**Who it is for and why**
- Households with hard floors who want daily light wiping without pushing a mop.
- A small round robotic floor mop that wanders by itself and can also give off a fine, cool water mist. No app, no mapping, no set-up.

**Goals**
- Three ways of use, chosen at one control on top: mop, mop with mist, mist alone.
- Gets itself off walls and out of corners, with a dry or a damp cloth.
- Dirt spreads round the whole cloth. The cloth comes off by hand for washing.
- The cloth reaches walls first, at least 10 mm ahead of any hard part.

**Targets**
- Volume: 200,000 a year.
- At most 280 mm across and 70 mm high, to pass under furniture.
- At most 800 g dry.
- Travel speed at least 0.2 m/s.
- At least 35 ml of water, filled by the user without tools.
- 3.7 V lithium-ion supply, rated 5 W, 1.5 hours' running per charge.
- Full charge overnight (8 hours) from any 5 V, 500 mA USB port.

**Loads and abuse**
- A firm finger on the control: 10 N.
- A foot on top by accident: 200 N. Cell and electronics must not be crushed.
- The cloth may snag on a chair leg. Nothing may break.

**Environment**
- Indoor hard floors, wet in places, with hair and grit.
- Water spilt while filling must not reach the electrics.

**Must fit**
- Our packed charging lead: USB to a 3.5 x 1.35 mm barrel plug.
- Battery to IEC 62133-2.

**Shop and suppliers**
- A small-appliance maker with plastics and rubber moulding, pressing, die casting, turning, wire and spring work, textile cutting and sewing, circuit-board assembly, plating and painting, and the usual catalogue suppliers.

**Design reasoning**

**What the floor and the wall ask**

The robot pulls a cloth, sometimes damp, and must then let go of a wall. I budget 725 g. If the parts come out light, I estimate 4.1 N on the drive tyres, 1.25 N on the cloth and 1.1 N on trailing support wheels. At a friction of 0.6 the dry cloth drags with about 0.7 N. I allow 1.1 N when it is damp. At a friction of 0.8 the tyres can push with 4.1 x 0.8 = 3.3 N before they slip.

**Steering without sensing**

Two motors and a bumper switch would be the usual answer. But the cloth must touch first, so a bumper would have to feel the wall through 15 mm of soft pile, all the way round. I choose a turret instead. One motor turns a vertical shaft in the turret's pivot, and a crown gear takes the drive to two 30 mm wheels on a rigid axle, 40 mm apart.

The shaft's torque always tries to swing the turret. While the tyres grip, the rigid axle resists. With a pull F, the grip left over holds (3.3 - F) x 20 mm, and the shaft swings with F x 15 / 2.4 mm. They balance at F = 2.5 N, well above the damp cloth's 1.1 N. At a wall the tyres slip and the turret swings with 3.3 x 15 / 2.4 = 21 mN m. I estimate pivot friction at 5 mN m greased and 12 dry.

**Gearing and what the motor has left**

Spur stages of 10:40 and 12:42 give 14:1. An idler bridges the 33 mm from the second gear to the centre without changing the ratio. The 10:24 crown stage makes it 34:1. At 6,000 rpm the wheels turn at 179 rpm, which is 0.28 m/s.

The vertical shaft needs 1.1 x 15 / 2.4 = 7 mN m for the damp cloth, and about 1.5 more to turn the pad. I expect 20 mN m there from the motor for long and 57 at its 2 A limit. Slipping at a wall takes slightly more than 20, but only for seconds.

The turret has two bearings 20 mm apart: its 6 mm stem in the gearbox case, and the drive shaft in the cover. A 3.3 N push at the floor, 31 mm below the lower one, puts about 5 N on the upper and 8 N on the lower, which is light work for greased plastic.

**A cloth that turns, and a body that must not**

A fixed cloth would collect dirt along its leading edge, so the pad ring turns slowly, at 347:1 or 17 rpm. Its speed matters. Turning on the spot, the dry cloth would twist the body with 0.6 x 1.25 N x 93 mm = 70 mN m. The support wheels, 57 mm behind the turret, hold 1.1 x 0.8 x 57 = 50 mN m, and the drive shaft's reaction adds about 6. So the robot must outrun its cloth: the cloth's edge moves at 0.19 m/s against 0.28 m/s of travel, and most of the drag becomes pull. I estimate the twist that remains at 23 mN m dry and 36 damp. A steel plate under the tank, 27 x 25 x 8 mm and 40 g, gives the support wheels 0.37 of their 1.1 N, so that they can hold this twist on a wet floor too.

The ring lies on the cloth by its own weight and floats 2.5 mm down and 2 mm up. A spring would press harder, but each newton would come off the drive tyres.

If the cloth snags with the body wedged, the motor at its limit could put 57 x 24.8 = 1.4 N m on the ring. A sprung dog clutch should let go at about 0.28 N m, well under that but above the 0.12 N m I expect from pile caught on a chair leg.

**A motor under 70 mm**

The gearbox roof lies 51 mm up, because the gears stand above the wheels. A 31 mm motor on top would make 82 mm. Lying flat, at 18 mm thick, it would all but reach the limit before any shell. So it hangs shaft up beside the turret, in a cup that ends 3.5 mm over the floor. The gearbox is swung 30 degrees to the rear, where the motor's weight loads the support wheels.

**Mist from a tank that gets bumped**

A pump and spray nozzle would need a second motor. A transducer under open water would depend on the level, which sloshes at every wall. A 16 mm piezo mesh disc, fed by an 8 mm cotton wick, needs neither. A light spring keeps the wick against the disc.

The tank stays in the body. Its inside of about 47 x 51 x 18.7 mm holds 44 ml. The user lifts the lid and pours into a basin in the deck. A silicone grommet joins basin and tank neck, so spills there run into the tank. The wick holder pulls out by hand.

**Splashes, fingers and feet**

The turret well is walled up to the gearbox. A kerb guards the motor's cup, and two 8 mm drains empty the tub before water tops that kerb. The steel plate hangs 2.5 mm above the rear drain, so water still reaches it. A silicone boot shuts the button's well and passes its light.

Two skids, 1 mm off the floor, catch the nose. A 10 N push in the middle of the button acts 17 mm ahead of them, a moment of 170 N mm, against about 290 from the body's weight. At the button's front edge it is nearly 24 mm, or 240 N mm.

Hollow struts under the deck land on posts beside the cell and through the board, after 0.2 mm. The bridge over the cell has 0.8 mm to go. All 200 N on one strut gives about 12 MPa at its thin end; ABS yields at about 40.

**Cell, board and wires**

One protected 18650 cell of 2.5 Ah fits beside the gearbox. Charging at 0.4 A stays inside the USB port's limit. One board under the button carries switch, charger and drivers; the last two aren't in the model yet. Its six leads have six different plugs, so they can't be swapped. No wire crosses a turning joint. The disc's current passes to the lid through two sprung pins, so the lid lifts free.

**Mouldings for 200,000 a year**

This volume pays for injection tools. Shell, chassis and tank are ABS with 1.5 to 2 mm walls, 1 degree of draft and rounded roots. Gears are acetal, except the teeth moulded into the ABS pad carrier and the nylon drive pinion, which runs on an acetal crown. Silicone seals are pressed. Shafts are stainless wire, because the floor is wet. The plate under the tank is cut from flat steel bar, drilled and zinc plated. The hooks of panel and lid need slides for their barbs. One size of screw, 2.6 x 8 mm, serves all 21 places. The cloth is die-cut and sewn, with bought fringe, and six hook patches hold it.

**Assembly and cleaning**

The drive is built as a unit. The output gear goes on while the shaft's foot is still open to an anvil. The unit drops into the chassis and takes three screws. The turret pan, with the axle in it, is screwed on from below, so two screws free the wheels of hair. The steel plate is glued under the welded tank. Pad ring, board, cell and tank follow. The finished top closes with four screws, then lid and cloth go on.

**Check against the brief**

- Size: met, about 250 mm of 280 across the soft pile and 62.2 mm of 70 high.
- Mass: not shown yet. 725 g is a budget, close under the limit of 800; the parts' weights are still to be added up.
- Cloth ahead of hard parts: met, 15 mm against 10.
- Water: met, 44 ml against 35, filled without tools.
- Speed: 0.28 m/s worked out; to be tested under load.
- Run time: to be tested. At an estimated 0.8 A the cell lasts 3.1 hours. At a constant 5 W it lasts 2.5 x 3.7 / 5 = 1.85 hours, with something left for wear. A 1.5 Ah cell of the same size would last 5.55 / 5 = 1.1 hours and miss.
- Charge: 2.5 / 0.4 = 6.3 hours at 0.4 A, which leaves 1.7 for the taper; to be tested.
- Three modes at one control: provided for in the electronics; the controller's program is still to be written.
- Cloth: it turns and peels off by hand; even soiling is to be tested.
- Walls and corners: to be tested, and the weakest point. With a damp cloth, a nearly empty tank and a wet floor (friction 0.6), the body would hold only about 31 mN m against 36 without the steel plate, and might circle. The plate adds 0.37 x 0.6 x 57 = 13 mN m, for 44 against 36, and takes nothing off the drive tyres. At a wall the body also turns back under the pad. That turn stays open: on the spot the dry cloth's 70 mN m beats the 56 that the body holds. For that the support wheels need 0.3 N more, as added weight, since shifting weight to the rear would take it off the drive tyres. The damp cloth's 1.1 N x 93 mm = 102 mN m would need 1 N more, or about 100 g, which would take the 725 g budget past 800; so the pad ring must be made lighter too.
- Finger: the nose holds under a push in the middle of the button. At its front edge the margin is about 50 N mm. Without the steel plate, which sits 100 mm behind the skids and adds 0.39 x 100 = 39, it would be only about 10. That is to be tested, as is the switch's life.
- Foot: struts sized; lid and chassis floor to be tested.
- Snag: clutch torque to be tested.
- Spills: tub and button are drained and sealed, to be tested. But with the lid off, the sprung pins stand bare in the deck, their tips above a 0.9 mm kerb, and spilt water can reach them. They need a sealing cover or a place out of the splash.
- Hair and grit: two screws open the turret; wear of the pad's collar and ring teeth is to be tested.
- Plug: the socket matches, and takes a plug body up to 9 mm across; the packed lead's is to be measured. Battery standard: to be shown by the cell's certificate.
- Volume: the processes chosen suit 200,000 a year; cavities, cycle and assembly times are to be worked out; not costed.

design.py (build123d, millimetres) builds the pieces and their assembly, and ends with product, the parts list, where each made piece names the folder of its shop programs. Its other words: bodies: what moves as one, the first standing still; joins: how the copies of a body hold; joints: a tree, each at 0 in the pose drawn; holds_by: the pair that keeps a setting, or hand, or load; stops: copies that meet at the end of a range; couples: gears, screws, belts and cables; rolls: how it runs on the floor; cables: drawn only; order: each copy with the way it comes from, and how far; show: about six seconds of the product at work; along: threaded on before the wire is fixed; carries: the load of its use; yearly: how many are made in a year; spec: the ratings, loads, sizes and flows of such a product; drives: what moves each axis; tolerances: datums, sizes and fits that matter, by piece. Part 1 of 3:

FILE: design.py
"""Round robotic floor mop: bump-and-go drive, turning pad and mist nozzle. The button end is the front, +x."""

import math
import random

from build123d import *


YEARLY = 200000
DRAFT = 1
SLIGHT_DRAFT = 0.6  # ribs, bores and running faces
RIB, STOUT_RIB = 1.2, 1.4
END_PLAY = 0.3
RUN = 0.2  # play of a moulded bore on its pin or shaft
GRIP, PIN_GRIP = 0.03, 0.02  # a moulded hub is this much under its shaft, or under a pin of 2 mm
GATE_ROOM = 0.4  # over what is left of a pin gate
BLEND = 0.8  # on the corners of the large mouldings; where two walls meet, the outside has one wall more
ROOT = 0.5  # at the roots of ribs and bosses

# Thread-forming screws 2.6 x 8
SCREW_D, SCREW_L, SCREW_HEAD, SCREW_HEAD_H = 2.6, 8, 4.9, 2.15
PILOT_D, PILOT_L, CLEAR_D, BOSS_D = 2.1, 7.2, 3, 5.6

# Shell
SHELL_R, WALL = 110, 2
SKIRT_Z, SHOULDER_Z, RIM_Z = 26.5, 51.5, 57
RIM_R, SEAM_R, RECESS_R = 104, 94.5, 92.2
GROOVE_X, GROOVE_L, GROOVE_DEPTH, GROOVE_SLANT = 11, 10, 2.5, 16
SCOOP_D, SCOOP_DEPTH = 17, 2.2
PANEL_R, PANEL_T = 91.6, 1.5
DECK_Z, DECK_T = RIM_Z - PANEL_T, 1.8
CEILING_Z = DECK_Z - DECK_T
GATE_X, GATE_D = -22, 5  # the stub of the sprue, under the lid
SEAM = 0.2  # gap round the lid and the button surround
HOUSING_SCREW_R, HOUSING_SCREW_ANGLES, TOWER_Z = 88, (30, 150, 210, 330), 34
HOOK_W, HOOK_T, BARB, CATCH_Z, HOOK_PLAY = 7, 1.3, 0.75, 44.5, 0.2
PANEL_HOOKS_LEFT = (-44, 74), (48, 73), (70, 52)
LID_HOOK_POINT, SLOT_LEAD = 1.5, 0.8  # they find each other with the lid 3 degrees askew
STRUT_D, STRUT_BORE, STRUT_GAP = 6.2, 3.4, 0.2  # struts under the deck take a foot past cell and switch

# Tank lid and mist unit
LID_FRONT, LID_HALF, LID_TAPER, LID_CORNER = 3.7, 31.2, 0.8, 20
LID_Z, LID_BEVEL_W, LID_BEVEL_H, LID_T = 61, 4.2, 3.3, 1.8
LID_HOOK_X = -48
NAIL_NOTCH = 5.6, 12, 2.4
NOZZLE_X, NOZZLE_D, NOZZLE_Z, FUNNEL_D, THROAT_D = -64, 25, 62.2, 10, 6
NOZZLE_FLANGE_T, KEY_W, KEY_Y, LEAD_WAY = 1.6, 1.4, 14.7, 3
DISC_D, DISC_T, DISC_Z = 16, 0.7, 58
GASKET_D, GASKET_BORE, GASKET_LIP, GASKET_SQUEEZE = 20, 11, 1.1, 0.2
GASKET_SEAT_Z = DISC_Z + DISC_T + GASKET_LIP - GASKET_SQUEEZE
CLAMP_Y, CLAMP_Z, CLAMP_T = 18, 51, 1.6
HOLDER_D, HOLDER_FOOT_Z, HOLDER_SPIGOT, HOLDER_GRIP = 11.6, 25.3, 3.2, 0.06
HOLDER_COLLAR_D, HOLDER_COLLAR_Z = 14, CLAMP_Z - RIB
WICK_D, WICK_SPRING_D, WICK_SPRING_WIRE, WICK_SPRING_L = 8, 7, 0.3, 2.5
HOLDER_BORE, WATER_WINDOW_W, WATER_WINDOW_H = WICK_D + 0.8, 3, 11
WICK_SEAT_Z = HOLDER_FOOT_Z + RIB
TANK_L, TANK_W, TANK_CORNER, TANK_T = 50, 54, 6, 1.5
TANK_Z, TANK_TOP_Z, NECK_D, TONGUE_H, WELD_H = 23.3, 43.5, 15, 2, 0.4  # 44 ml
TANK_ROOF_Z = TANK_TOP_Z + WELD_H
TANK_WEIGHT_L, TANK_WEIGHT_W, TANK_WEIGHT_T, TANK_WEIGHT_X = 27, 25, 8, -54.5  # 40 g of flat bar, between the wheel houses
BASIN_L, BASIN_W, BASIN_CORNER, BASIN_Z = 32, 2 * CLAMP_Y + 11, 8, 48.3  # the filling basin in the deck
SEAL_SQUEEZE, SEAL_LIP = 0.15, 0.5
CONTACT_D, CONTACT_Z, CONTACT_PITCH, CONTACT_TAIL, CONTACT_TAB, LEAD_CLIP_X = 8, 56.6, 2.5, 4.2, 6, -41  # the lid's connector
AWG24, AWG28, WIRE_GRIP = 1.3, 0.9, 0.1  # wires over their insulation, and how much a clip squeezes them

# Button
BUTTON_X, BUTTON_L, BUTTON_W, BUTTON_Z = 62, 30.5, 13.5, 59.6
SURROUND_L, SURROUND_W, SURROUND_Z = 33.5, 16.5, 58.8
LIGHT_X, LIGHT_D = -4.6, 1.6
BUTTON_T, BUTTON_TRAVEL, STEM_D, LED_X = 1.2, 0.4, 4.6, -5.5
BUTTON_PLAY = 0.3  # above the switch's travel, for what board, switch and housing stray
BUTTON_DIP = 2  # under the flange; a push on one end needs 1.6 to click the switch
BUTTON_FOOT_Z, BUTTON_ROOF_Z = DECK_Z - 2 * BUTTON_T - BUTTON_PLAY, BUTTON_Z - 1.5
WELL_Z, WELL_T = BUTTON_FOOT_Z - BUTTON_DIP, 1.5
SURROUND_FLANGE, BOOT_D, BOOT_T, BOOT_SKIN, BOOT_PAD_D = 2.1, 14, 0.8, 0.6, 5
WELL_L, WELL_W = (size + 2 * (SURROUND_FLANGE + GATE_ROOM) for size in (SURROUND_L, SURROUND_W))

# Chassis
CHASSIS_T, TUB_Z, TRAY_Z, LIP_Z = 1.8, 11, 20.5, 29
FLOORS = TUB_FLOOR_Z, TRAY_FLOOR_Z = TUB_Z + CHASSIS_T, TRAY_Z + CHASSIS_T
COLLAR_R, COLLAR_Z, TRAY_R, LIP_R, BILGE_Z = 72, 6.5, 103, SHELL_R - WALL - 0.7, 25
TURRET_WELL_R, SPIGOT_H, SPIGOT_GAP, COLLAR_GAP = 30.8, 2, 0.2, 0.4
TRAY_RIB_ANGLES = (0, 55, 80, 235, 258, 302)
CUP_L, CUP_W, CUP_CORNER, CUP_T, CUP_Z, KERB_Z = 32, 19, 4, 1.6, 3.5, 19.5
SUPPORT_X, SUPPORT_Y, SUPPORT_D, SUPPORT_W, SUPPORT_AXLE_L = -57, 20, 16, 5, 52
SKID_AT, SKID_D, SKID_Z = (45, 42), 10, 1  # two skids catch the nose at a wall or under the button
TANK_REST, SIDE_FENCE_X, END_FENCE_Y, FENCE_Z = (-80, 16), -74, 12, 32.3
DRAINS, DRAIN_D = [(-64, 0), (42, 0)], 8  # they run at a head of 4 mm, under the motor's kerb
TANK_PLAY, CRADLE_PLAY = 0.4, 0.3  # the tank centres itself on the wick holder
CELL_AT, CELL_D, CELL_L, CELL_RIB_X = (-36, 58, 32), 18.6, 68, 22  # 18650 with its protection board
CELL_POST_Y, CELL_ROOM = 13.5, 0.8
SOCKET_Z, PORT_D, PORT_RECESS_D, PORT_T = 27, 5, 9.4, 1  # the recess takes the body of a 3.5 x 1.35 plug
CLIP_R, CLIP_ANGLES, LEAD_Z = 99, (70, 110, 160), 27.5  # the charge lead runs round the left side
ROCKER_AT = (23, 41)
LENS_D, LENS_Z, LENS_DEPTH = 7.5, 14, 1.9

# Board
BOARD_X, BOARD_L, BOARD_W, BOARD_R, BOARD_T, BOARD_Z = 63.5, 35, 60, 2, 1.6, 35.4
BOARD_SCREWS, BOARD_PEGS, PEG_D = [(50, -18), (77, 26)], [(49.5, 19.5), (77, -26)], 2.6
BOARD_TOP = BOARD_Z + BOARD_T
JST = {  # pitch, hole in the board; the header's ends, front and back from its pins; its height, and that with the plug in
    "ZH": (1.5, 0.7, 1.5, 1.3, 2.2, 4.5, 5.6), "PH": (2, 0.75, 1.95, 1.7, 2.8, 6, 8), "XH": (2.5, 1, 2.45, 2.35, 3.4, 7, 9.8)}
PLUGS = {  # x, y, turn, series, ways. No two are alike; master and motor use their outer ways, so that a shorter plug closes no circuit there
    "cell": (52, 26, 0, "PH", 3), "charge": (62, 26.5, 0, "XH", 2), "master": (50, 8.5, 90, "PH", 4),
    "disc": (50, -8.5, 90, "PH", 2), "lamp": (51, -26, 0, "ZH", 2), "motor": (61, -25.5, 0, "XH", 3)}

# Pad and its carrier
PAD_D, FRINGE_Z = 250, 25.3
PAD_OPENING, CLOTH_D, PILE_T, BACKING_T = 156, 212, 4, 1
YARN_D, YARN_L, FRINGE_REPEATS, TUFTS_IN_ROW = 3, 11, 12, 13
PATCH_L, PATCH_W, PATCH_T, PATCH_CORNER, PATCH_R, PATCH_COUNT = 20, 28, 1, 3, 91.5, 6  # as thick as with its hooks sunk in the loops
CARRIER_D, CARRIER_Z, CARRIER_T, CARRIER_HOLES = 210, 5.4, 1.6, 12
CARRIER_DROP, CARRIER_RISE = 2.5, 2  # it lies on the pad by its weight, and follows a matted pile or an uneven floor so far
FLANGE_Z, RING_Z = COLLAR_Z + CARRIER_DROP, TRAY_Z - CARRIER_RISE
RETAINER_R, RETAINER_W, RETAINER_T, RETAINER_PEG, RETAINER_COUNT = 64, 10, 2, 6, 3
RETAINER_KNEE, RETAINER_REACH = COLLAR_R - CHASSIS_T - 0.7 - RETAINER_R, COLLAR_R + 3.5 - RETAINER_R

# Turret and wheels
WHEEL_D, WHEEL_W, TRACK, TYRE_T, TYRE_STRETCH, TREAD_COUNT = 30, 6, 40, 2.6, 0.024, 24
BEAD_H, SPLINE_W, SPLINE_COUNT = 0.7, 1.4, 8
AXLE_Z, AXLE_L, SHAFT_D, PIN_D, PIN_L = WHEEL_D / 2, TRACK + WHEEL_W, 3, 2, 16
SHANK_D, SHANK_CONE = 2.7, 0.3  # a knurled end this thin passes the bush or the crown gear
TURRET_D, TURRET_Z, TURRET_T, TURRET_TOP_Z = 60, 2.8, 1.6, 27.4
HOOD_L, HOOD_W, AXLE_BEARING_W, TURRET_SCREW_X, TURRET_DOWEL, CAP_FLANGE_L, CAP_FLANGE_W = 24.6, 30, 7, 19, (18, 8), 47, 22
JOURNAL_D, JOURNAL_BOSS_D, JOURNAL_Z, JOURNAL_TOP_Z, STEM_TOP_Z, COLLAR_GRIP = 6, 10, 29, 35, 38, 0.09
WHEEL_HUB_L = (AXLE_L - HOOD_W) / 2 - 1.2 - END_PLAY

# Gears, all greased
MODULE, CROWN_MODULE, RING_MODULE, PRESSURE_ANGLE = 0.5, 0.7, 1.25, 20
SHIFT, BACKLASH, LONG_TOOTH = 0.35, 0.1, 0.3  # in modules; the wheels' long teeth stay in mesh when the bores wear
MOTOR_TEETH, FIRST_TEETH, SECOND_TEETH, PINION_TEETH = 10, 40, 42, 12
SECOND_PINION_TEETH, IDLER_TEETH, OUTPUT_TEETH = 14, 54, 14  # the robot outruns the rim of its pad, or a damp pad would spin the body
DRIVE_PINION_TEETH, CROWN_TEETH, DRIVE_PINION_SHIFT = 10, 24, 0.3  # a larger pinion would swing the turret in the open
TAKE_OFF_TEETH, RING_PINION_TEETH, RING_TEETH = 104, 12, 120  # a faster pad would spin the body on its support wheels
RING_RELIEF = 0.25  # the pinion stands this far out of the ring: a bump meets the collar, and leaves the teeth 0.15 of backlash
LOW_MESH, MID_MESH, TOP_MESH = (38.4, 42.2), (43, 45.8), (46.5, 48.9)  # the three levels of the train
FIRST_FOOT_Z = MID_MESH[0] - 0.2
DOG_COUNT, DOG_H, CLUTCH_D = 6, 0.8, 11
CLUTCH_SPRING_D, CLUTCH_SPRING_WIRE = 6.8, 0.5
CLIP_Z, CLIP_T, CLIP_GROOVE, GROOVE_W, WASHER_T = 35.4, 0.6, 2.3, 0.65, 0.5  # DIN 6799 2.3, ISO 7089 M3
CLUTCH_SPRING_Z = CLIP_Z + CLIP_T + WASHER_T
RING_PINION_Z, RING_PINION_H = 13.3, 7.4
BUSH_D, BUSH_L, BUSH_Z = 6, 4, RING_PINION_Z + RING_PINION_H + END_PLAY
DRIVE_PINION_Z, DRIVE_PINION_H, DRIVE_PINION_HUB, CROWN_T, CROWN_PLAY = 19.4, 6, 2.4, 1.8, 0.15
DRIVE_SHAFT_L, TAKE_OFF_SHAFT_L = 33, 39

# Gearbox, in axes of its own
GEARBOX_TURN = -30  # it is swung round the turret toward the rear, where its weight loads the support wheels
CASE_Z, CASE_T, CASE_LIP, COVER_Z, REGISTER_H = 33, 1.6, 1.2, 49.6, 1.5
CASE_SCREWS = [(-10, 7), (-10, -61), (14, -67.5), (35, -18)]
CASE_EARS = [(-20, 34), (-23, -56), (46, -7)]
LENS_AT, CONTACT_AT = (40, -32), (-26, 0)
TIP_ROOM = 1.3  # between the take-off wheel's teeth and the wall
MOTOR_Y, MOTOR_Z = -43, 40.5
PIN_Z = COVER_Z + CASE_T - PIN_L

# Bought units
MOTOR_D, MOTOR_FLATS, MOTOR_L, MOTOR_CAP, MOTOR_TABS = 24.2, 18.3, 30.8, 6, 3.5  # can size 280
MOTOR_BOSS, MOTOR_BOSS_H, MOTOR_SHAFT_L, MOTOR_TAB_X = 8, 2, 10, 8
TACT_W, TACT_BODY_H, TACT_H, TACT_KNOB = 6, 3.5, 9.5, 3.5
SOCKET_W, SOCKET_H, SOCKET_L, SOCKET_AXIS, SOCKET_TABS = 6.4, 6.5, 11.5, 3.6, (5.8, 10.8)  # DC barrel 3.5 x 1.35
ROCKER_L, ROCKER_W, ROCKER_DEPTH, ROCKER_PIVOT, ROCKER_TILT, ROCKER_TABS = 13.5, 8.5, 10.5, 0.75, 11, (0, 5)  # panel cut-out 13.5 x 8.5
LED_D, LED_DOME_Z, LED_LEGS = 5, 6.1, 4
LAMP_Z = LENS_Z - LENS_DEPTH + LED_DOME_Z + 0.1


def polar(radius, angle):
    return radius * math.cos(math.radians(angle)), radius * math.sin(math.radians(angle))


def both_sides(x, y):
    return [(x, y), (x, -y)]


def swung(x, y, *z):
    """A place of the gearbox, in the robot's axes."""
    return *polar(math.hypot(x, y), math.degrees(math.atan2(y, x)) + GEARBOX_TURN), *z


def bearing_of(start, end):
    return math.degrees(math.atan2(end[1] - start[1], end[0] - start[0]))


def centres(teeth, other):
    return MODULE * (teeth + other) / 2


def placed_between(radius, gear, distance):
    """The axis that lies at radius from the turret's axis and at distance from a gear."""
    reach = math.hypot(*gear)
    turn = math.degrees(math.acos((radius**2 + reach**2 - distance**2) / (2 * radius * reach)))
    return polar(radius, bearing_of((0, 0), gear) + turn)


def meshed(at, teeth, other_at, other_teeth, other_turn):
    """The turn at which a gear's gap meets its mate's tooth."""
    line = bearing_of(other_at, at)
    return line + 180 - 180 / teeth + (line - other_turn) * other_teeth / teeth


def lean(height, draft=DRAFT):
    return height * math.tan(math.radians(draft))


MOTOR_AT = (0, MOTOR_Y)
FIRST_AT = (0, MOTOR_Y + centres(MOTOR_TEETH, FIRST_TEETH))
SECOND_AT = (centres(PINION_TEETH, SECOND_TEETH), FIRST_AT[1])
IDLER_AT = placed_between(centres(IDLER_TEETH, OUTPUT_TEETH), SECOND_AT, centres(SECOND_PINION_TEETH, IDLER_TEETH))
TAKE_OFF_AT = placed_between(RING_MODULE * (RING_TEETH - RING_PINION_TEETH) / 2 - RING_RELIEF, SECOND_AT, centres(SECOND_TEETH, TAKE_OFF_TEETH))
IDLER_TURN = meshed(IDLER_AT, IDLER_TEETH, (0, 0), OUTPUT_TEETH, 0)
SECOND_TURN = meshed(SECOND_AT, SECOND_PINION_TEETH, IDLER_AT, IDLER_TEETH, IDLER_TURN)
FIRST_TURN = meshed(FIRST_AT, PINION_TEETH, SECOND_AT, SECOND_TEETH, SECOND_TURN)
MOTOR_TURN = meshed(MOTOR_AT, MOTOR_TEETH, FIRST_AT, FIRST_TEETH, FIRST_TURN)
TAKE_OFF_TURN = meshed(TAKE_OFF_AT, TAKE_OFF_TEETH, SECOND_AT, SECOND_TEETH, SECOND_TURN)
RING_PINION_TURN = bearing_of((0, 0), swung(*TAKE_OFF_AT)) * (1 - RING_TEETH / RING_PINION_TEETH) - GEARBOX_TURN
CASE_R = MODULE * (TAKE_OFF_TEETH / 2 + 1 + SHIFT) + TIP_ROOM + CASE_T
CASE_ROUNDS = [(CASE_SCREWS[0], 7), (CASE_SCREWS[1], 7), (TAKE_OFF_AT, CASE_R), ((0, 4), 10)]  # centre and radius
GEARBOX = Rotation(0, 0, GEARBOX_TURN)
HOUSING_SCREWS = [polar(HOUSING_SCREW_R, angle) for angle in HOUSING_SCREW_ANGLES]
AXLE_RETAINER = (SUPPORT_X + (RETAINER_KNEE + RETAINER_REACH) / 2, 0), 180  # one more retainer keeps the support axle in its forks
RETAINER_SEATS = [(polar(RETAINER_R, angle), angle) for angle in range(0, 360, 360 // RETAINER_COUNT)] + [AXLE_RETAINER]
PATCH_ANGLES = [180 / CARRIER_HOLES + k * 360 / PATCH_COUNT for k in range(PATCH_COUNT)]
CELL_RIBS = [(CELL_AT[0] + side * CELL_RIB_X, CELL_AT[1]) for side in (1, -1)]
CELL_POSTS = [(CELL_AT[0], CELL_AT[1] + side * CELL_POST_Y) for side in (1, -1)]
SUPPORTS, SKIDS = both_sides(SUPPORT_X, SUPPORT_Y), both_sides(*SKID_AT)
HOLDER_SCREWS = both_sides(NOZZLE_X, CLAMP_Y)
LID_CONTACT = swung(*CONTACT_AT)
LID_HOOKS = both_sides(LID_HOOK_X, LID_HALF)
PANEL_HOOKS = [place for hook_at in PANEL_HOOKS_LEFT for place in both_sides(*hook_at)]
TURRET_SCREWS, TURRET_DOWELS = ([(x, y), (-x, -y)] for x, y in ((TURRET_SCREW_X, 0), TURRET_DOWEL))
CROWN_Y = CROWN_MODULE * (DRIVE_PINION_TEETH / 2 + DRIVE_PINION_SHIFT + 1.2)  # the crown's root face
SOCKET_X = WALL + 0.3 - SHELL_R
CUT = Mode.SUBTRACT
UP = (Align.CENTER, Align.CENTER, Align.MIN)


# Features that the pieces share. Each acts on the open BuildPart, at its current Locations.

def pillar(d, root, end, draft=DRAFT, mode=Mode.ADD):
    """A round boss or hole, d across at its root and drafted toward its end."""
    with Locations(Location((0, 0, root), (0 if end > root else 180, 0, 0))):
        if draft:
            Cone(d / 2, d / 2 - lean(abs(end - root), draft), abs(end - root), align=UP, mode=mode)
        else:
            Cylinder(d / 2, abs(end - root), align=UP, mode=mode)


def prism(outline, root, end, draft=DRAFT, mode=Mode.ADD, blend=0.0):
    """An outline extruded from its root, drafted toward its end; blend rounds that end."""
    face = outline.face().moved(Location((0, 0, root)))
    if face.normal_at().Z * (end - root) < 0:
        face = -face
    body = extrude(face, abs(end - root), taper=draft, mode=Mode.PRIVATE).solid()
    add(body.fillet(blend, body.edges().group_by(Axis.Z)[-1 if end > root else 0]) if blend else body, mode=mode)


def level(some_edges, *heights):
    """Those of the edges that lie flat at one of these heights."""
    return some_edges.filter_by(lambda edge: any(all(abs(edge.position_at(t).Z - z) < 0.001 for t in (0, 0.5, 1)) for z in heights))


def blend_root(*floors, radius=ROOT):
    """Rounds the corner where the last feature meets a floor at one of these heights."""
    fillet(level(edges(Select.LAST), *floors), radius)


def turned(points, mode=Mode.ADD):
    """A section of (radius, z) points, revolved about z; a third number rounds that corner."""
    with BuildSketch(Plane.XZ) as section:
        Polygon(*[point[:2] for point in points], align=None)
        for radius, z, blend in (point for point in points if len(point) == 3):
            fillet(section.vertices().sort_by_distance((radius, z, 0))[0], blend)
    add(revolve(section.sketch, Axis.Z, mode=Mode.PRIVATE), mode=mode)


def web(points, thickness, mode=Mode.ADD):
    """A section of (y, z) points, extruded both ways along x."""
    with BuildSketch(Plane.YZ) as section:
        Polygon(*points, align=None)
    add(extrude(section.sketch, thickness / 2, both=True, mode=Mode.PRIVATE), mode=mode)


def oblong(length, width, radius=0):
    with BuildSketch() as outline:
        if radius:
            RectangleRounded(length, width, radius)
        else:
            Rectangle(length, width)
    return outline.sketch


def disc(d):
    with BuildSketch() as outline:
        Circle(d / 2)
    return outline.sketch


def oval(length, width):
    """Round-ended, with its length along y."""
    with BuildSketch() as outline:
        SlotOverall(length, width, rotation=90)
    return outline.sketch


def footed(outline, floor, end, draft=DRAFT, root=ROOT, blend=0.0):
    """A prism that flares into its floor with the radius root; blend rounds its end."""
    with BuildPart() as feature:
        prism(offset(outline, root + 0.1, kind=Kind.INTERSECTION, mode=Mode.PRIVATE), floor, floor - math.copysign(0.3, end - floor), 0)
        prism(outline, floor, end, draft, blend=blend)
        blend_root(floor, radius=root)
    add(feature.part)


def boss(d, floor, end, draft=DRAFT, root=ROOT):
    """A round boss that flares into its floor with the radius root."""
    radius, sunk = d / 2, floor - math.copysign(0.1, end - floor)
    turned([(0, sunk), (radius + root + 0.1, sunk), (radius + root + 0.1, floor), (radius, floor, root), (radius - lean(abs(end - floor), draft), end), (0, end)])


def rib(length, width, root, end):
    prism(oblong(length, width), root, end, SLIGHT_DRAFT)


def pilot(mouth, way, draft=0):
    """A blind hole with a lead-in for a thread-forming screw; way is 1 upward, -1 downward."""
    floor, radius, taper = mouth + way * PILOT_L, PILOT_D / 2, lean(PILOT_L / 2, draft)
    turned([(0, mouth), (radius + 0.3, mouth), (radius + taper, mouth + way * 0.3), (radius - taper, floor), (0, floor)], CUT)


def bore(d, bottom, top, lead=0.3, draft=0):
    """A through hole with a lead-in at each mouth, d across at the bottom."""
    upper = d / 2 - lean(top - bottom - 2 * lead, draft)
    turned([(0, bottom), (d / 2 + lead, bottom), (d / 2, bottom + lead), (upper, top - lead), (upper + lead, top), (0, top)], CUT)


def facing(places):
    """Places for hooks, each turned so that its +y looks away from the middle."""
    return [Location((x, y, 0), (0, 0, 0 if y > 0 else 180)) for x, y in places]


def hook(root, back_angle, play=0.0, point=0.5):
    """A snap hook that hangs from root, with its barb toward +y; its tip narrows by point on each side."""
    heel = CATCH_Z - play
    nose = heel - lean(BARB, back_angle)
    tip = nose - 2
    with BuildSketch(Plane.YZ) as section:
        Polygon((0, root), (0, heel), (BARB, nose), (BARB, nose - 0.3), (-0.05, tip), (lean(root - tip) - HOOK_T, tip), (-HOOK_T, root), align=None)
    with BuildSketch(Plane.XZ) as face:
        side = [(HOOK_W / 2 - lean(root - tip) - point, tip), (HOOK_W / 2 - lean(root - nose), nose), (HOOK_W / 2, root)]
        Polygon(*side, *[(-x, z) for x, z in reversed(side)], align=None)
    add(extrude(section.sketch, HOOK_W, both=True, mode=Mode.PRIVATE) & extrude(face.sketch, HOOK_W, both=True, mode=Mode.PRIVATE))


def wire_clip(root, end, d):
    """A forked rib that grips two wires along x, one on the other."""
    way, half = math.copysign(1, end - root), (d - WIRE_GRIP) / 2
    floor = end - way * 3.4 * d
    rib(STOUT_RIB, d + 4, root, end)
    web([(-half, floor), (half, floor), (half + 0.03, end - way * 0.6), (half + 0.6, end), (-half - 0.6, end), (-half - 0.03, end - way * 0.6)], 3, CUT)


def gear_outline(teeth, module, shift=0.0, addendum=1.0, dedendum=1.25, thinning=BACKLASH):
    """Involute spur teeth, the first on +x."""
    pitch, angle = module * teeth / 2, math.radians(PRESSURE_ANGLE)
    base, tip, root = pitch * math.cos(angle), pitch + (addendum + shift) * module, pitch - (dedendum - shift) * module

    def flank(radius, side, tooth):
        roll = math.acos(min(base / radius, 1))
        half = (math.pi / 2 + 2 * shift * math.tan(angle) - thinning) / teeth + math.tan(angle) - angle - math.tan(roll) + roll
        return polar(radius, tooth * 360 / teeth + side * math.degrees(half))

    start, edges = max(base, root), []
    radii = start, 0.6 * start + 0.4 * tip, tip
    for k in range(teeth):
        edges += [Edge.make_three_point_arc(*[flank(radius, side, k) for radius in radii]) for side in (-1, 1)]
        edges.append(Edge.make_three_point_arc(flank(tip, -1, k), polar(tip, k * 360 / teeth), flank(tip, 1, k)))
        edges.append(Edge.make_three_point_arc(flank(root, 1, k), polar(root, (k + 0.5) * 360 / teeth), flank(root, -1, k + 1)))
        if start > root:
            edges += [Edge.make_line(flank(root, side, k), flank(start, side, k)) for side in (-1, 1)]
    return Face(Wire(edges))


# Shell, top panel, button

def side_groove(side, inset=0.0):
    """The wedge that is sunk in one side: a steep rear wall, and a ramp that runs out toward the front."""
    def section(start, depth):
        wall, slant = SHELL_R - inset - depth, math.tan(math.radians(GROOVE_SLANT))
        foot, knee = SKIRT_Z - 3, SHOULDER_Z - 0.4 * (depth + inset)
        inner, outer = SEAM_R + 0.7 - inset, SHELL_R + 4
        corners = [(wall + lean(3), foot), (wall - lean(knee - SKIRT_Z), knee), (RIM_R - 0.4 * (depth + inset), RIM_Z - inset - 0.8 * depth),
                   (inner, RIM_Z - inset - 0.25 * depth), (inner, RIM_Z + 2), (outer, RIM_Z + 2), (outer, foot)]
        across = [(math.sqrt(r**2 - (start + slant * (SHELL_R - r)) ** 2), z) for r, z in corners]
        return Face(Wire.make_polygon([(start + slant * (SHELL_R - y) - lean(z - SKIRT_Z), side * y, z) for y, z in across]))

    return loft([section(GROOVE_X - inset, GROOVE_DEPTH), section(GROOVE_X + GROOVE_L, -0.1)], ruled=True, mode=Mode.PRIVATE)


def finger_scoop(inset=0.0):
    """Cuts the dimple behind the lid, by which a fingernail lifts it."""
    radius = SCOOP_D**2 / (8 * SCOOP_DEPTH) + SCOOP_DEPTH / 2
    with Locations((-RECESS_R, 0, RIM_Z - SCOOP_DEPTH + radius)):
        Sphere(radius + inset, rotation=(90, 0, 0), mode=CUT)


def shell_room(wall):
    """What lies inside the shell when its walls are this thick."""
    ceiling, foot = DECK_Z - DECK_T * wall / WALL, SKIRT_Z - 2
    knee = SHOULDER_Z - 0.4 * wall
    with BuildPart() as room:
        turned([(0, foot), (SHELL_R - wall + lean(2), foot), (SHELL_R - wall - lean(knee - SKIRT_Z), knee, BLEND), (RIM_R - 0.4 * wall, RIM_Z - wall, BLEND),
                (SEAM_R + 0.3 * wall, RIM_Z - wall, BLEND), (RECESS_R + 0.3 * wall, ceiling), (0, ceiling)])
        for side in (1, -1):
            add(side_groove(side, wall), mode=CUT)
        finger_scoop(0.8 * wall)
        with Locations((BUTTON_X, 0)):
            prism(oval(WELL_L + 1.6 * wall, WELL_W + 1.6 * wall), RIM_Z, WELL_Z - WELL_T * wall / WALL, mode=CUT, blend=BLEND + WELL_T * wall / WALL)
        blend_root(ceiling, radius=BLEND)
        with Locations((NOZZLE_X, 0)):
            prism(oblong(BASIN_L + 1.6 * wall, BASIN_W + 1.6 * wall, BASIN_CORNER + 0.8 * wall), RIM_Z, BASIN_Z - 0.8 * wall,
                  mode=CUT, blend=BLEND + 0.8 * wall)
        blend_root(ceiling, radius=BLEND)
    return room.part


def charge_port():  # an arch in the skirt, at the rear, in a recess for the plug's body
    with BuildPart() as port:
        for d, depth in ((PORT_D, WALL + 1.5), (PORT_RECESS_D, WALL + 1 - PORT_T)):
            with BuildSketch(Plane((-SHELL_R - 1, 0, SOCKET_Z + SOCKET_AXIS), x_dir=(0, 1, 0), z_dir=(1, 0, lean(1)))):
                Circle(d / 2)
                Polygon((-d / 2, 0), (-d / 2 - 0.4, -6), (d / 2 + 0.4, -6), (d / 2, 0), align=None)
            extrude(amount=depth)
    return port.part


def strut(foot):
    """A hollow strut under the deck, which lands on what stands at this height."""
    boss(STRUT_D, CEILING_Z, foot + STRUT_GAP, SLIGHT_DRAFT)
    pillar(STRUT_BORE, foot + STRUT_GAP, CEILING_Z, SLIGHT_DRAFT, CUT)


def make_shell():
    with BuildPart() as shell:
        turned([(0, SKIRT_Z), (SHELL_R, SKIRT_Z), (SHELL_R - lean(SHOULDER_Z - SKIRT_Z), SHOULDER_Z, BLEND), (RIM_R, RIM_Z, BLEND),
                (SEAM_R, RIM_Z, BLEND), (RECESS_R, DECK_Z + 0.3), (RECESS_R, DECK_Z, ROOT / 2), (0, DECK_Z)])
        for side in (1, -1):
            add(side_groove(side), mode=CUT)
        finger_scoop()
        add(shell_room(WALL), mode=CUT)
        for x, y in BOARD_PEGS:  # two struts, ribbed to the button's well, stand over the board's posts
            end = BUTTON_X, math.copysign((WELL_L - WELL_W) / 2, y)
            with Locations(Location(((x + end[0]) / 2, (y + end[1]) / 2), bearing_of((x, y), end))):
                rib(math.dist((x, y), end), STOUT_RIB, CEILING_Z, WELL_Z - 1)
        with Locations(*BOARD_PEGS):
            strut(BOARD_TOP)
        with Locations((BUTTON_X, 0)):  # the button's well, which the boot shuts
            prism(oval(WELL_L, WELL_W), DECK_Z, WELL_Z, SLIGHT_DRAFT, CUT, BLEND)
            bore(BOOT_D, WELL_Z - WELL_T, WELL_Z, 0.2)
        with Locations(*HOUSING_SCREWS):
            boss(BOSS_D + 0.4, CEILING_Z, TOWER_Z, SLIGHT_DRAFT)
            for turn in (0, 90):
                with Locations(Rotation(0, 0, turn)):
                    rib(9.4, RIB, CEILING_Z, CEILING_Z - 8)
            pilot(TOWER_Z, 1)
            pillar(3.4, DECK_Z, TOWER_Z + PILOT_L + 1.6, SLIGHT_DRAFT, CUT)
        with Locations(*facing(PANEL_HOOKS + LID_HOOKS)):  # a catch and a slot for each hook
            with Locations((0, 0.95)):
                rib(HOOK_W, 1.6, CEILING_Z, CATCH_Z)
            roots = level(edges(Select.LAST), CEILING_Z)  # blended on the side away from the slot
            fillet([roots.sort_by_distance((x, y + math.copysign(2, y), CEILING_Z))[0] for x, y in PANEL_HOOKS + LID_HOOKS], ROOT)
            with Locations((0, -1)):
                prism(oblong(HOOK_W + 0.6, 2.3), DECK_Z, CEILING_Z, 0, CUT)
        with Locations(*facing(LID_HOOKS)), Locations((0, -1)):
            prism(oblong(HOOK_W + 0.6 + 2 * SLOT_LEAD, 2.3 + 2 * SLOT_LEAD), DECK_Z, DECK_Z - SLOT_LEAD, 45, CUT)
        with Locations((NOZZLE_X, 0)):  # the basin is sealed to the tank's neck: spills run into the tank, and it pours out clear of the inside
            prism(oblong(BASIN_L, BASIN_W, BASIN_CORNER), DECK_Z, BASIN_Z, mode=CUT, blend=BLEND)
            blend_root(DECK_Z, radius=BLEND + DECK_T)
            bore(NECK_D, BASIN_Z - 0.8 * WALL, BASIN_Z)
        with Locations((GATE_X, 0)):
            pillar(GATE_D, DECK_Z, RIM_Z, 0)
        with Locations(LID_CONTACT):  # a kerbed hole for the lid's connector
            boss(CONTACT_D + 4.6, DECK_Z, CONTACT_Z - 0.2)
            bore(CONTACT_D + 1.4, CEILING_Z, CONTACT_Z - 0.2)
        with Locations(CELL_AT[:2]):  # a bridge keeps the cell in; its struts land on the chassis before it touches
            rib(STOUT_RIB, 2 * CELL_POST_Y, CEILING_Z, CELL_AT[2] + CELL_D / 2 + CELL_ROOM)
        blend_root(CEILING_Z)
        with Locations(*CELL_POSTS):
            strut(TOWER_Z)
        with BuildPart():  # a rib, rooted in the shoulder, holds the charge socket down
            with Locations((SOCKET_X + 0.7, 0)):
                rib(3.6, STOUT_RIB, SHOULDER_Z + WALL, SOCKET_Z + SOCKET_H + CRADLE_PLAY)
            add(shell_room(WALL / 2), mode=Mode.INTERSECT)
        add(charge_port(), mode=CUT)
    return shell.part


def lid_outline(inset):
    """Sides and front of the lid; the panel's edge closes it at the rear."""
    half, front = LID_HALF - inset, LID_FRONT - inset
    rear_half = half + lean(front + SHELL_R, LID_TAPER)
    with BuildSketch() as outline:
        Polygon((-SHELL_R, -rear_half), (front, -half), (front, half), (-SHELL_R, rear_half), align=None)
        fillet(outline.vertices().group_by(Axis.X)[-1], LID_CORNER - inset)
    return outline.sketch


def make_top_panel():
    with BuildPart() as panel:
        turned([(0, DECK_Z), (PANEL_R, DECK_Z), (PANEL_R, RIM_Z - 0.4), (PANEL_R - 0.4, RIM_Z), (0, RIM_Z)])
        prism(lid_outline(-SEAM), DECK_Z, RIM_Z, 0, CUT)
        with Locations((BUTTON_X, 0)):
            prism(oval(SURROUND_L + 2 * SEAM, SURROUND_W + 2 * SEAM), DECK_Z, RIM_Z, 0, CUT)
        with Locations(*facing(PANEL_HOOKS)):
            hook(DECK_Z, 0, HOOK_PLAY)
    return panel.part


def make_button_surround():
    with BuildPart() as surround:
        prism(oval(SURROUND_L, SURROUND_W), DECK_Z, SURROUND_Z)
        chamfer(surround.edges().group_by(Axis.Z)[-1], 0.5)
        prism(oval(SURROUND_L + 2 * SURROUND_FLANGE, SURROUND_W + 2 * SURROUND_FLANGE), WELL_Z, DECK_Z, SLIGHT_DRAFT)  # flange under the panel
        chamfer(surround.edges().group_by(Axis.Z)[0], ROOT)  # clears the well's rounded corner
        prism(oval(SURROUND_L + 1.6, SURROUND_W + 1.6), WELL_Z, DECK_Z - BUTTON_T, SLIGHT_DRAFT, CUT)
        prism(oval(BUTTON_L + 0.6, BUTTON_W + 0.6), DECK_Z - BUTTON_T, SURROUND_Z, mode=CUT)
    return surround.part


def make_button():
    flange = BUTTON_FOOT_Z
    with BuildPart() as button:
        prism(oval(BUTTON_L + 0.2, BUTTON_W + 0.2), flange, BUTTON_Z)
        fillet(button.edges().group_by(Axis.Z)[-1], 0.5)
        prism(oval(SURROUND_L + 0.8, SURROUND_W + 0.8), flange, flange + BUTTON_T, 0)
        with BuildPart(mode=CUT) as hollow:
            prism(oval(BUTTON_L - 2 * BUTTON_T, BUTTON_W - 2 * BUTTON_T), flange, BUTTON_ROOF_Z)
            fillet(hollow.edges().group_by(Axis.Z)[-1], BLEND / 2)
        pillar(STEM_D, BUTTON_ROOF_Z, WELL_Z + BOOT_T, SLIGHT_DRAFT)  # a hollow stem
        pillar(STEM_D - 2 * BUTTON_T, WELL_Z + BOOT_T, BUTTON_ROOF_Z, SLIGHT_DRAFT, CUT)
        with Locations((LIGHT_X, 0)):
            pillar(LIGHT_D, BUTTON_Z, BUTTON_ROOF_Z, 0, CUT)
    return button.part


def make_button_boot():
    """Translucent. It shuts the well and passes the light; its pad, 11 N/mm, gives way under a hard push and spares the switch."""
    outer, skin, under = BOOT_D / 2 + SEAL_SQUEEZE, BOOT_T - BOOT_SKIN, -WELL_T
    pad, inner = BOARD_TOP + TACT_H - WELL_Z, BOOT_D / 2 - 1
    with BuildPart() as boot:
        turned([(0, BOOT_T), (outer + 1.3, BOOT_T), (outer + 1.3, 0), (outer, 0), (outer, under), (outer + 0.6, under), (outer + 0.6, under - 0.4),
                (outer - 0.3, under - 1.5), (inner, under - 1.5), (inner, skin, 0.5), (BOOT_PAD_D / 2, skin, 0.5), (BOOT_PAD_D / 2, pad), (0, pad)])
    return boot.part


# Tank lid, mist unit and tank

def lid_body(wall):
    """The lid's outside, or what lies within a wall of this thickness."""
    knee, top = LID_Z - LID_BEVEL_H - 0.45 * wall, LID_Z - wall
    levels = [(wall, DECK_Z), (wall + lean(knee - DECK_Z), knee), (LID_BEVEL_W + 0.4 * wall, top)]
    with BuildPart() as body:
        loft([lid_outline(inset).face().moved(Location((0, 0, z))) for inset, z in levels], ruled=True)
        pillar(2 * (PANEL_R - wall), DECK_Z, LID_Z, mode=Mode.INTERSECT)
        fillet(body.edges().group_by(Axis.Z)[-1], BLEND / 2)
    return body.part


def make_tank_lid():
    with BuildPart() as lid:
        add(lid_body(0))
        add(lid_body(LID_T), mode=CUT)
        with Locations((NOZZLE_X, 0)):
            pillar(NOZZLE_D + 2 * SEAM, LID_Z - LID_T, LID_Z, 0, CUT)
        with Locations(*HOLDER_SCREWS):
            pillar(BOSS_D, LID_Z - LID_T, CLAMP_Z + CLAMP_T)
            pilot(CLAMP_Z + CLAMP_T, 1)
        with Locations(*both_sides(NOZZLE_X, KEY_Y)):  # keys for the nozzle ring
            prism(oblong(KEY_W, 3.2), LID_Z - LID_T, LID_Z - LID_T - NOZZLE_FLANGE_T, 0)
        with Locations(*facing(LID_HOOKS)):  # their sloped backs let go under a fingernail's pull
            hook(DECK_Z, 45, point=LID_HOOK_POINT)
        with Locations((LEAD_CLIP_X, 0)):  # holds the disc's lead
            wire_clip(LID_Z - LID_T, LID_Z - LID_T - 3.4 * AWG28, AWG28)
        with Locations(LID_CONTACT):  # the connector's target is potted in this seat, which has a way for its tabs
            roof, mouth, seat = LID_Z - LID_T, CONTACT_Z + 0.4, (CONTACT_D + RUN) / 2
            turned([(seat, roof), (seat, mouth + 0.3), (seat + 0.3, mouth), (seat + STOUT_RIB, mouth), (seat + STOUT_RIB, roof)])
            with Locations((-seat, 0)):
                prism(oblong(4, LEAD_WAY), mouth, roof, 0, CUT)
        with Locations((-PANEL_R, 0, DECK_Z)):  # nail notch
            Box(*NAIL_NOTCH, align=UP, mode=CUT)
    return lid.part

def make_nozzle_ring():
    flange = LID_Z - LID_T
    with BuildPart() as nozzle:
        turned([(THROAT_D / 2, GASKET_SEAT_Z), (GASKET_D / 2 - 0.1, GASKET_SEAT_Z), (GASKET_D / 2 - 0.1, flange - NOZZLE_FLANGE_T),
                (NOZZLE_D / 2 + 1.5, flange - NOZZLE_FLANGE_T),
                (NOZZLE_D / 2 + 1.5, flange), (NOZZLE_D / 2, flange), (NOZZLE_D / 2 - lean(NOZZLE_Z - flange), NOZZLE_Z), (FUNNEL_D / 2, NOZZLE_Z),
                (FUNNEL_D / 2 - 0.7, NOZZLE_Z - 1.3), (THROAT_D / 2, GASKET_SEAT_Z + 0.5)])
        fillet(nozzle.edges().group_by(Axis.Z)[-1].sort_by(SortBy.RADIUS)[-1], 0.9)
        with Locations((NOZZLE_D / 2, 0, flange - NOZZLE_FLANGE_T)):  # way for the disc's lead
            Box(6, LEAD_WAY, NOZZLE_FLANGE_T, align=UP, mode=CUT)
        with Locations(*both_sides(0, KEY_Y - 0.1)):  # keyways
            prism(oblong(KEY_W + 0.1, 3.2), flange, flange - NOZZLE_FLANGE_T, 0, CUT)
    return nozzle.part


def make_disc_gasket():
    top = DISC_T + GASKET_LIP
    with BuildPart() as gasket:
        turned([(GASKET_BORE / 2, -GASKET_LIP), (GASKET_D / 2, -GASKET_LIP), (GASKET_D / 2, top), (GASKET_BORE / 2, top),
                (GASKET_BORE / 2, DISC_T), (DISC_D / 2, DISC_T), (DISC_D / 2, 0), (GASKET_BORE / 2, 0)])
        with Locations((GASKET_D / 2, 0, -GASKET_LIP)):  # way for the disc's lead
            Box(GASKET_D - DISC_D + 0.6, LEAD_WAY, GASKET_LIP + DISC_T, align=UP, mode=CUT)
    return gasket.part


def water_windows():
    with BuildPart() as windows:
        with PolarLocations(HOLDER_D / 2, 2):
            prism(oblong(HOLDER_D - HOLDER_BORE + 2.8, WATER_WINDOW_W + 1), HOLDER_FOOT_Z, HOLDER_FOOT_Z + WATER_WINDOW_H, 4)
    return windows.part


def make_disc_clamp():
    top, seat, socket = CLAMP_Z + CLAMP_T, DISC_Z - GASKET_LIP + GASKET_SQUEEZE, CLAMP_Z + HOLDER_SPIGOT
    with BuildPart() as clamp:
        prism(oval(2 * CLAMP_Y + 8, GASKET_D), CLAMP_Z, top, 0)
        pillar(DISC_D + 0.2, top, seat)
        with GridLocations(BOSS_D + 3.4, 0, 2, 1):  # ribs keep the gasket squeezed between the screws
            rib(RIB, 2 * CLAMP_Y + 4, top, seat - 1)
        pillar(DISC_D - 3.4, seat, socket, mode=CUT)
        bore(HOLDER_D - HOLDER_GRIP, CLAMP_Z, socket)
        with Locations(*both_sides(0, CLAMP_Y)):
            pillar(CLEAR_D, CLAMP_Z, top, 0, CUT)
    return clamp.part


def make_wick_holder():
    """It pushes into the disc clamp, and is twisted out by hand to change the wick."""
    top = CLAMP_Z + HOLDER_SPIGOT
    with BuildPart() as holder:
        pillar(HOLDER_D, HOLDER_COLLAR_Z, HOLDER_FOOT_Z, SLIGHT_DRAFT)
        chamfer(holder.edges().group_by(Axis.Z)[0], 0.6)
        with Locations((HOLDER_D / 2 + 0.4, 0)):  # a fine groove lets air past the tank's seal
            prism(oblong(2, 1.1), HOLDER_FOOT_Z, HOLDER_COLLAR_Z, SLIGHT_DRAFT, CUT)
        pillar(HOLDER_COLLAR_D, HOLDER_COLLAR_Z, CLAMP_Z, 0)
        pillar(HOLDER_D, CLAMP_Z, top, 0)
        chamfer(holder.edges().group_by(Axis.Z)[-1], 0.3)
        pillar(HOLDER_BORE, top, WICK_SEAT_Z, SLIGHT_DRAFT, CUT)
        pillar(3, WICK_SEAT_Z, HOLDER_FOOT_Z, 0, CUT)
        add(water_windows(), mode=CUT)
    return holder.part


def tank_outline(inset):
    return oblong(TANK_L - 2 * inset, TANK_W - 2 * inset, TANK_CORNER - inset)


def make_tank():
    with BuildPart() as tank:
        prism(tank_outline(0), TANK_TOP_Z, TANK_Z)
        fillet(tank.edges().group_by(Axis.Z)[0], 1 + TANK_T)
        with BuildPart(mode=CUT) as water:
            prism(tank_outline(TANK_T), TANK_TOP_Z, TANK_Z + TANK_T)
            fillet(water.edges().group_by(Axis.Z)[0], 1)
    return tank.part


def make_tank_top():
    plate, tongue, ridge = TANK_ROOF_Z + TANK_T, TANK_T + 0.15, TANK_T / 2 - WELD_H - 0.1
    with BuildPart() as top:
        prism(tank_outline(0), TANK_ROOF_Z, plate)
        prism(tank_outline(ridge), TANK_ROOF_Z, TANK_TOP_Z, 45)  # the weld's energy director, drawn before it melts down
        prism(tank_outline(TANK_T - ridge - WELD_H), TANK_TOP_Z, TANK_ROOF_Z, 45, CUT)
        prism(tank_outline(tongue), TANK_ROOF_Z, TANK_TOP_Z - TONGUE_H)  # a tongue locates it
        prism(tank_outline(tongue + RIB), TANK_TOP_Z - TONGUE_H, TANK_ROOF_Z, mode=CUT)
        bore(NECK_D, TANK_ROOF_Z, plate, 0.2)
    return top.part


def make_tank_weight():
    """Glued under the tank, it loads the support wheels; its hole clears the boss for the axle's retainer."""
    with BuildPart() as weight:
        prism(oblong(TANK_WEIGHT_L, TANK_WEIGHT_W), 0, TANK_WEIGHT_T, 0)
        with Locations((AXLE_RETAINER[0][0] - TANK_WEIGHT_X, 0)):
            pillar(BOSS_D + 2, 0, TANK_WEIGHT_T, 0, CUT)
    return weight.part


def make_tank_seal():
    """A double grommet in the tank's neck and the basin's floor; a thin lip wipes the wick holder. It is flush with that floor once the tank is welded."""
    top, flange, outer = BASIN_Z - TANK_TOP_Z, TANK_T + 1.2, NECK_D / 2 + SEAL_SQUEEZE
    inner, lip = HOLDER_D / 2 + 0.6, HOLDER_D / 2 - lean(HOLDER_COLLAR_Z - TANK_ROOF_Z - TANK_T, SLIGHT_DRAFT) - SEAL_SQUEEZE
    with BuildPart() as seal:
        turned([(inner, -1.5), (outer - 0.1, -1.5), (outer + 0.7, -0.4), (outer + 0.7, 0), (outer, 0), (outer, TANK_T), (outer + 2, TANK_T),
                (outer + 2, flange), (outer, flange), (outer, top - 0.5), (outer - 0.5, top), (inner, top),
                (inner, TANK_T + 0.9), (lip, TANK_T), (lip, TANK_T - SEAL_LIP), (inner, TANK_T - SEAL_LIP + 0.2)])
    return seal.part


# Pad

def cloth_ring(thickness):
    with BuildPart() as ring:
        with BuildSketch():
            Circle(CLOTH_D / 2)
            Circle(PAD_OPENING / 2, mode=CUT)
        extrude(amount=thickness)
    return ring.part


def make_pad_pile():
    return cloth_ring(PILE_T)


def make_pad_backing():
    return cloth_ring(BACKING_T)  # loop fabric


def make_hook_patch():
    with BuildPart() as patch:
        prism(oblong(PATCH_L, PATCH_W, PATCH_CORNER), 0, PATCH_T, 0)
    return patch.part


def yarn_tuft(root, way, length):
    """A tuft that swells from its root to a round end."""
    radius = YARN_D / 2
    with BuildSketch(Plane.XZ) as section:
        with BuildLine():
            Polyline((0, length + radius), (0, 0), (radius / 2, 0), (radius, length))
            RadiusArc((radius, length), (0, length + radius), -radius)
        make_face()
    return Plane(root, z_dir=way) * revolve(section.sketch, Axis.Z, mode=Mode.PRIVATE)


def make_pad_fringe():
    """Shaggy microfibre trim, sold by the metre: a band with rows of tufts that lean at random, in a pattern that repeats."""
    edge, repeat, scatter = CLOTH_D / 2, 360 / FRINGE_REPEATS, random.Random(724)
    face = [(edge + 4, 0.5), (edge + 9.5, 5.5), (edge + 12, 12), (edge + 11, 18.5), (edge + 4.5, FRINGE_Z - 1.5)]
    tufts, taken = [], []
    for (r0, z0), (r1, z1) in zip(face, face[1:]):
        for k in range(2 * TUFTS_IN_ROW):
            for _ in range(60):  # until it lies clear of its neighbours
                share, angle = 0.35 + 0.5 * (k % 2), 0.9 + (repeat - 1.8) * (k + scatter.random()) / (2 * TUFTS_IN_ROW)
                rise, length = 0.6 * math.atan2(r0 - r1, z1 - z0) + scatter.uniform(-0.5, 0.45), YARN_L * scatter.uniform(0.35, 1.1)
                way = (*polar(math.cos(rise), angle + scatter.uniform(-32, 32)), math.sin(rise))
                foot = (*polar(r0 + share * (r1 - r0), angle), z0 + share * (z1 - z0))
                beads = [(tuple(f + w * (step * length / 8 - 1.4) for f, w in zip(foot, way)), YARN_D * (8 + step) / 32) for step in range(9)]
                x, y, z = beads[-1][0]
                near = [bead for bead in taken if math.dist(bead[0], beads[5][0]) < YARN_L]
                if (YARN_D / 2 < z < FRINGE_Z + 1 and SHELL_R + YARN_D < math.hypot(x, y) < PAD_D / 2 - max(0, 9 - z)
                        and all(math.dist(spot, other) > size + other_size + 0.15 for spot, size in beads[1:] for other, other_size in near)):
                    tufts.append(yarn_tuft(beads[0][0], way, length))
                    taken += [((*polar(math.hypot(x, y), bearing_of((0, 0), (x, y)) + turn), z), size) for (x, y, z), size in beads for turn in (-repeat, 0, repeat)]
                    break
    with BuildPart() as stretch:
        with BuildSketch(Plane.XZ):
            Polygon((edge, 0.5), *face, (edge + 2.5, FRINGE_Z), (edge + 2, FRINGE_Z - 3), (edge, FRINGE_Z - 8), align=None)
        revolve(axis=Axis.Z, revolution_arc=repeat)
        add(tufts)
    sides = stretch.solids().sort_by(SortBy.VOLUME)[-1].faces()
    skin = Shell([side for side in sides if not (side.geom_type == GeomType.PLANE and side.area > YARN_L**2 and abs(side.normal_at().Z) < 0.001)])
    return Part([Solid(Shell([side for k in range(FRINGE_REPEATS) for side in skin.rotate(Axis.Z, k * repeat).faces()]))])


# Chassis and pad carrier

def hollow_post(top):
    """A post for a screw or peg, cored from the underside."""
    pillar(BOSS_D + 2 * lean(top - TUB_Z, 1.5), TUB_Z, top, 1.5)
    blend_root(*FLOORS, radius=BLEND)
    pillar(3.6, TUB_Z, top - PILOT_L - 1.6, mode=CUT)


def peg_post(top):
    """A post that takes no screw, cored up to its cap."""
    hollow_post(top)
    pillar(3.1, top - PILOT_L - 2, top - CHASSIS_T, mode=CUT)


def retainer_seat():
    """A pilot for a retainer's screw and a hole for its peg, in the underside."""
    boss(BOSS_D, TUB_FLOOR_Z, TUB_Z + PILOT_L + 1.4)
    pilot(TUB_Z, 1)
    with Locations((-RETAINER_PEG, 0)):
        pillar(PEG_D + RUN, TUB_FLOOR_Z, TUB_Z, -SLIGHT_DRAFT, CUT)


def cup_outline(more, width=CUP_W):
    """The inside of the motor's cup, at the tub's floor."""
    return oblong(CUP_L + 2 * more, width + 2 * more, CUP_CORNER + more)
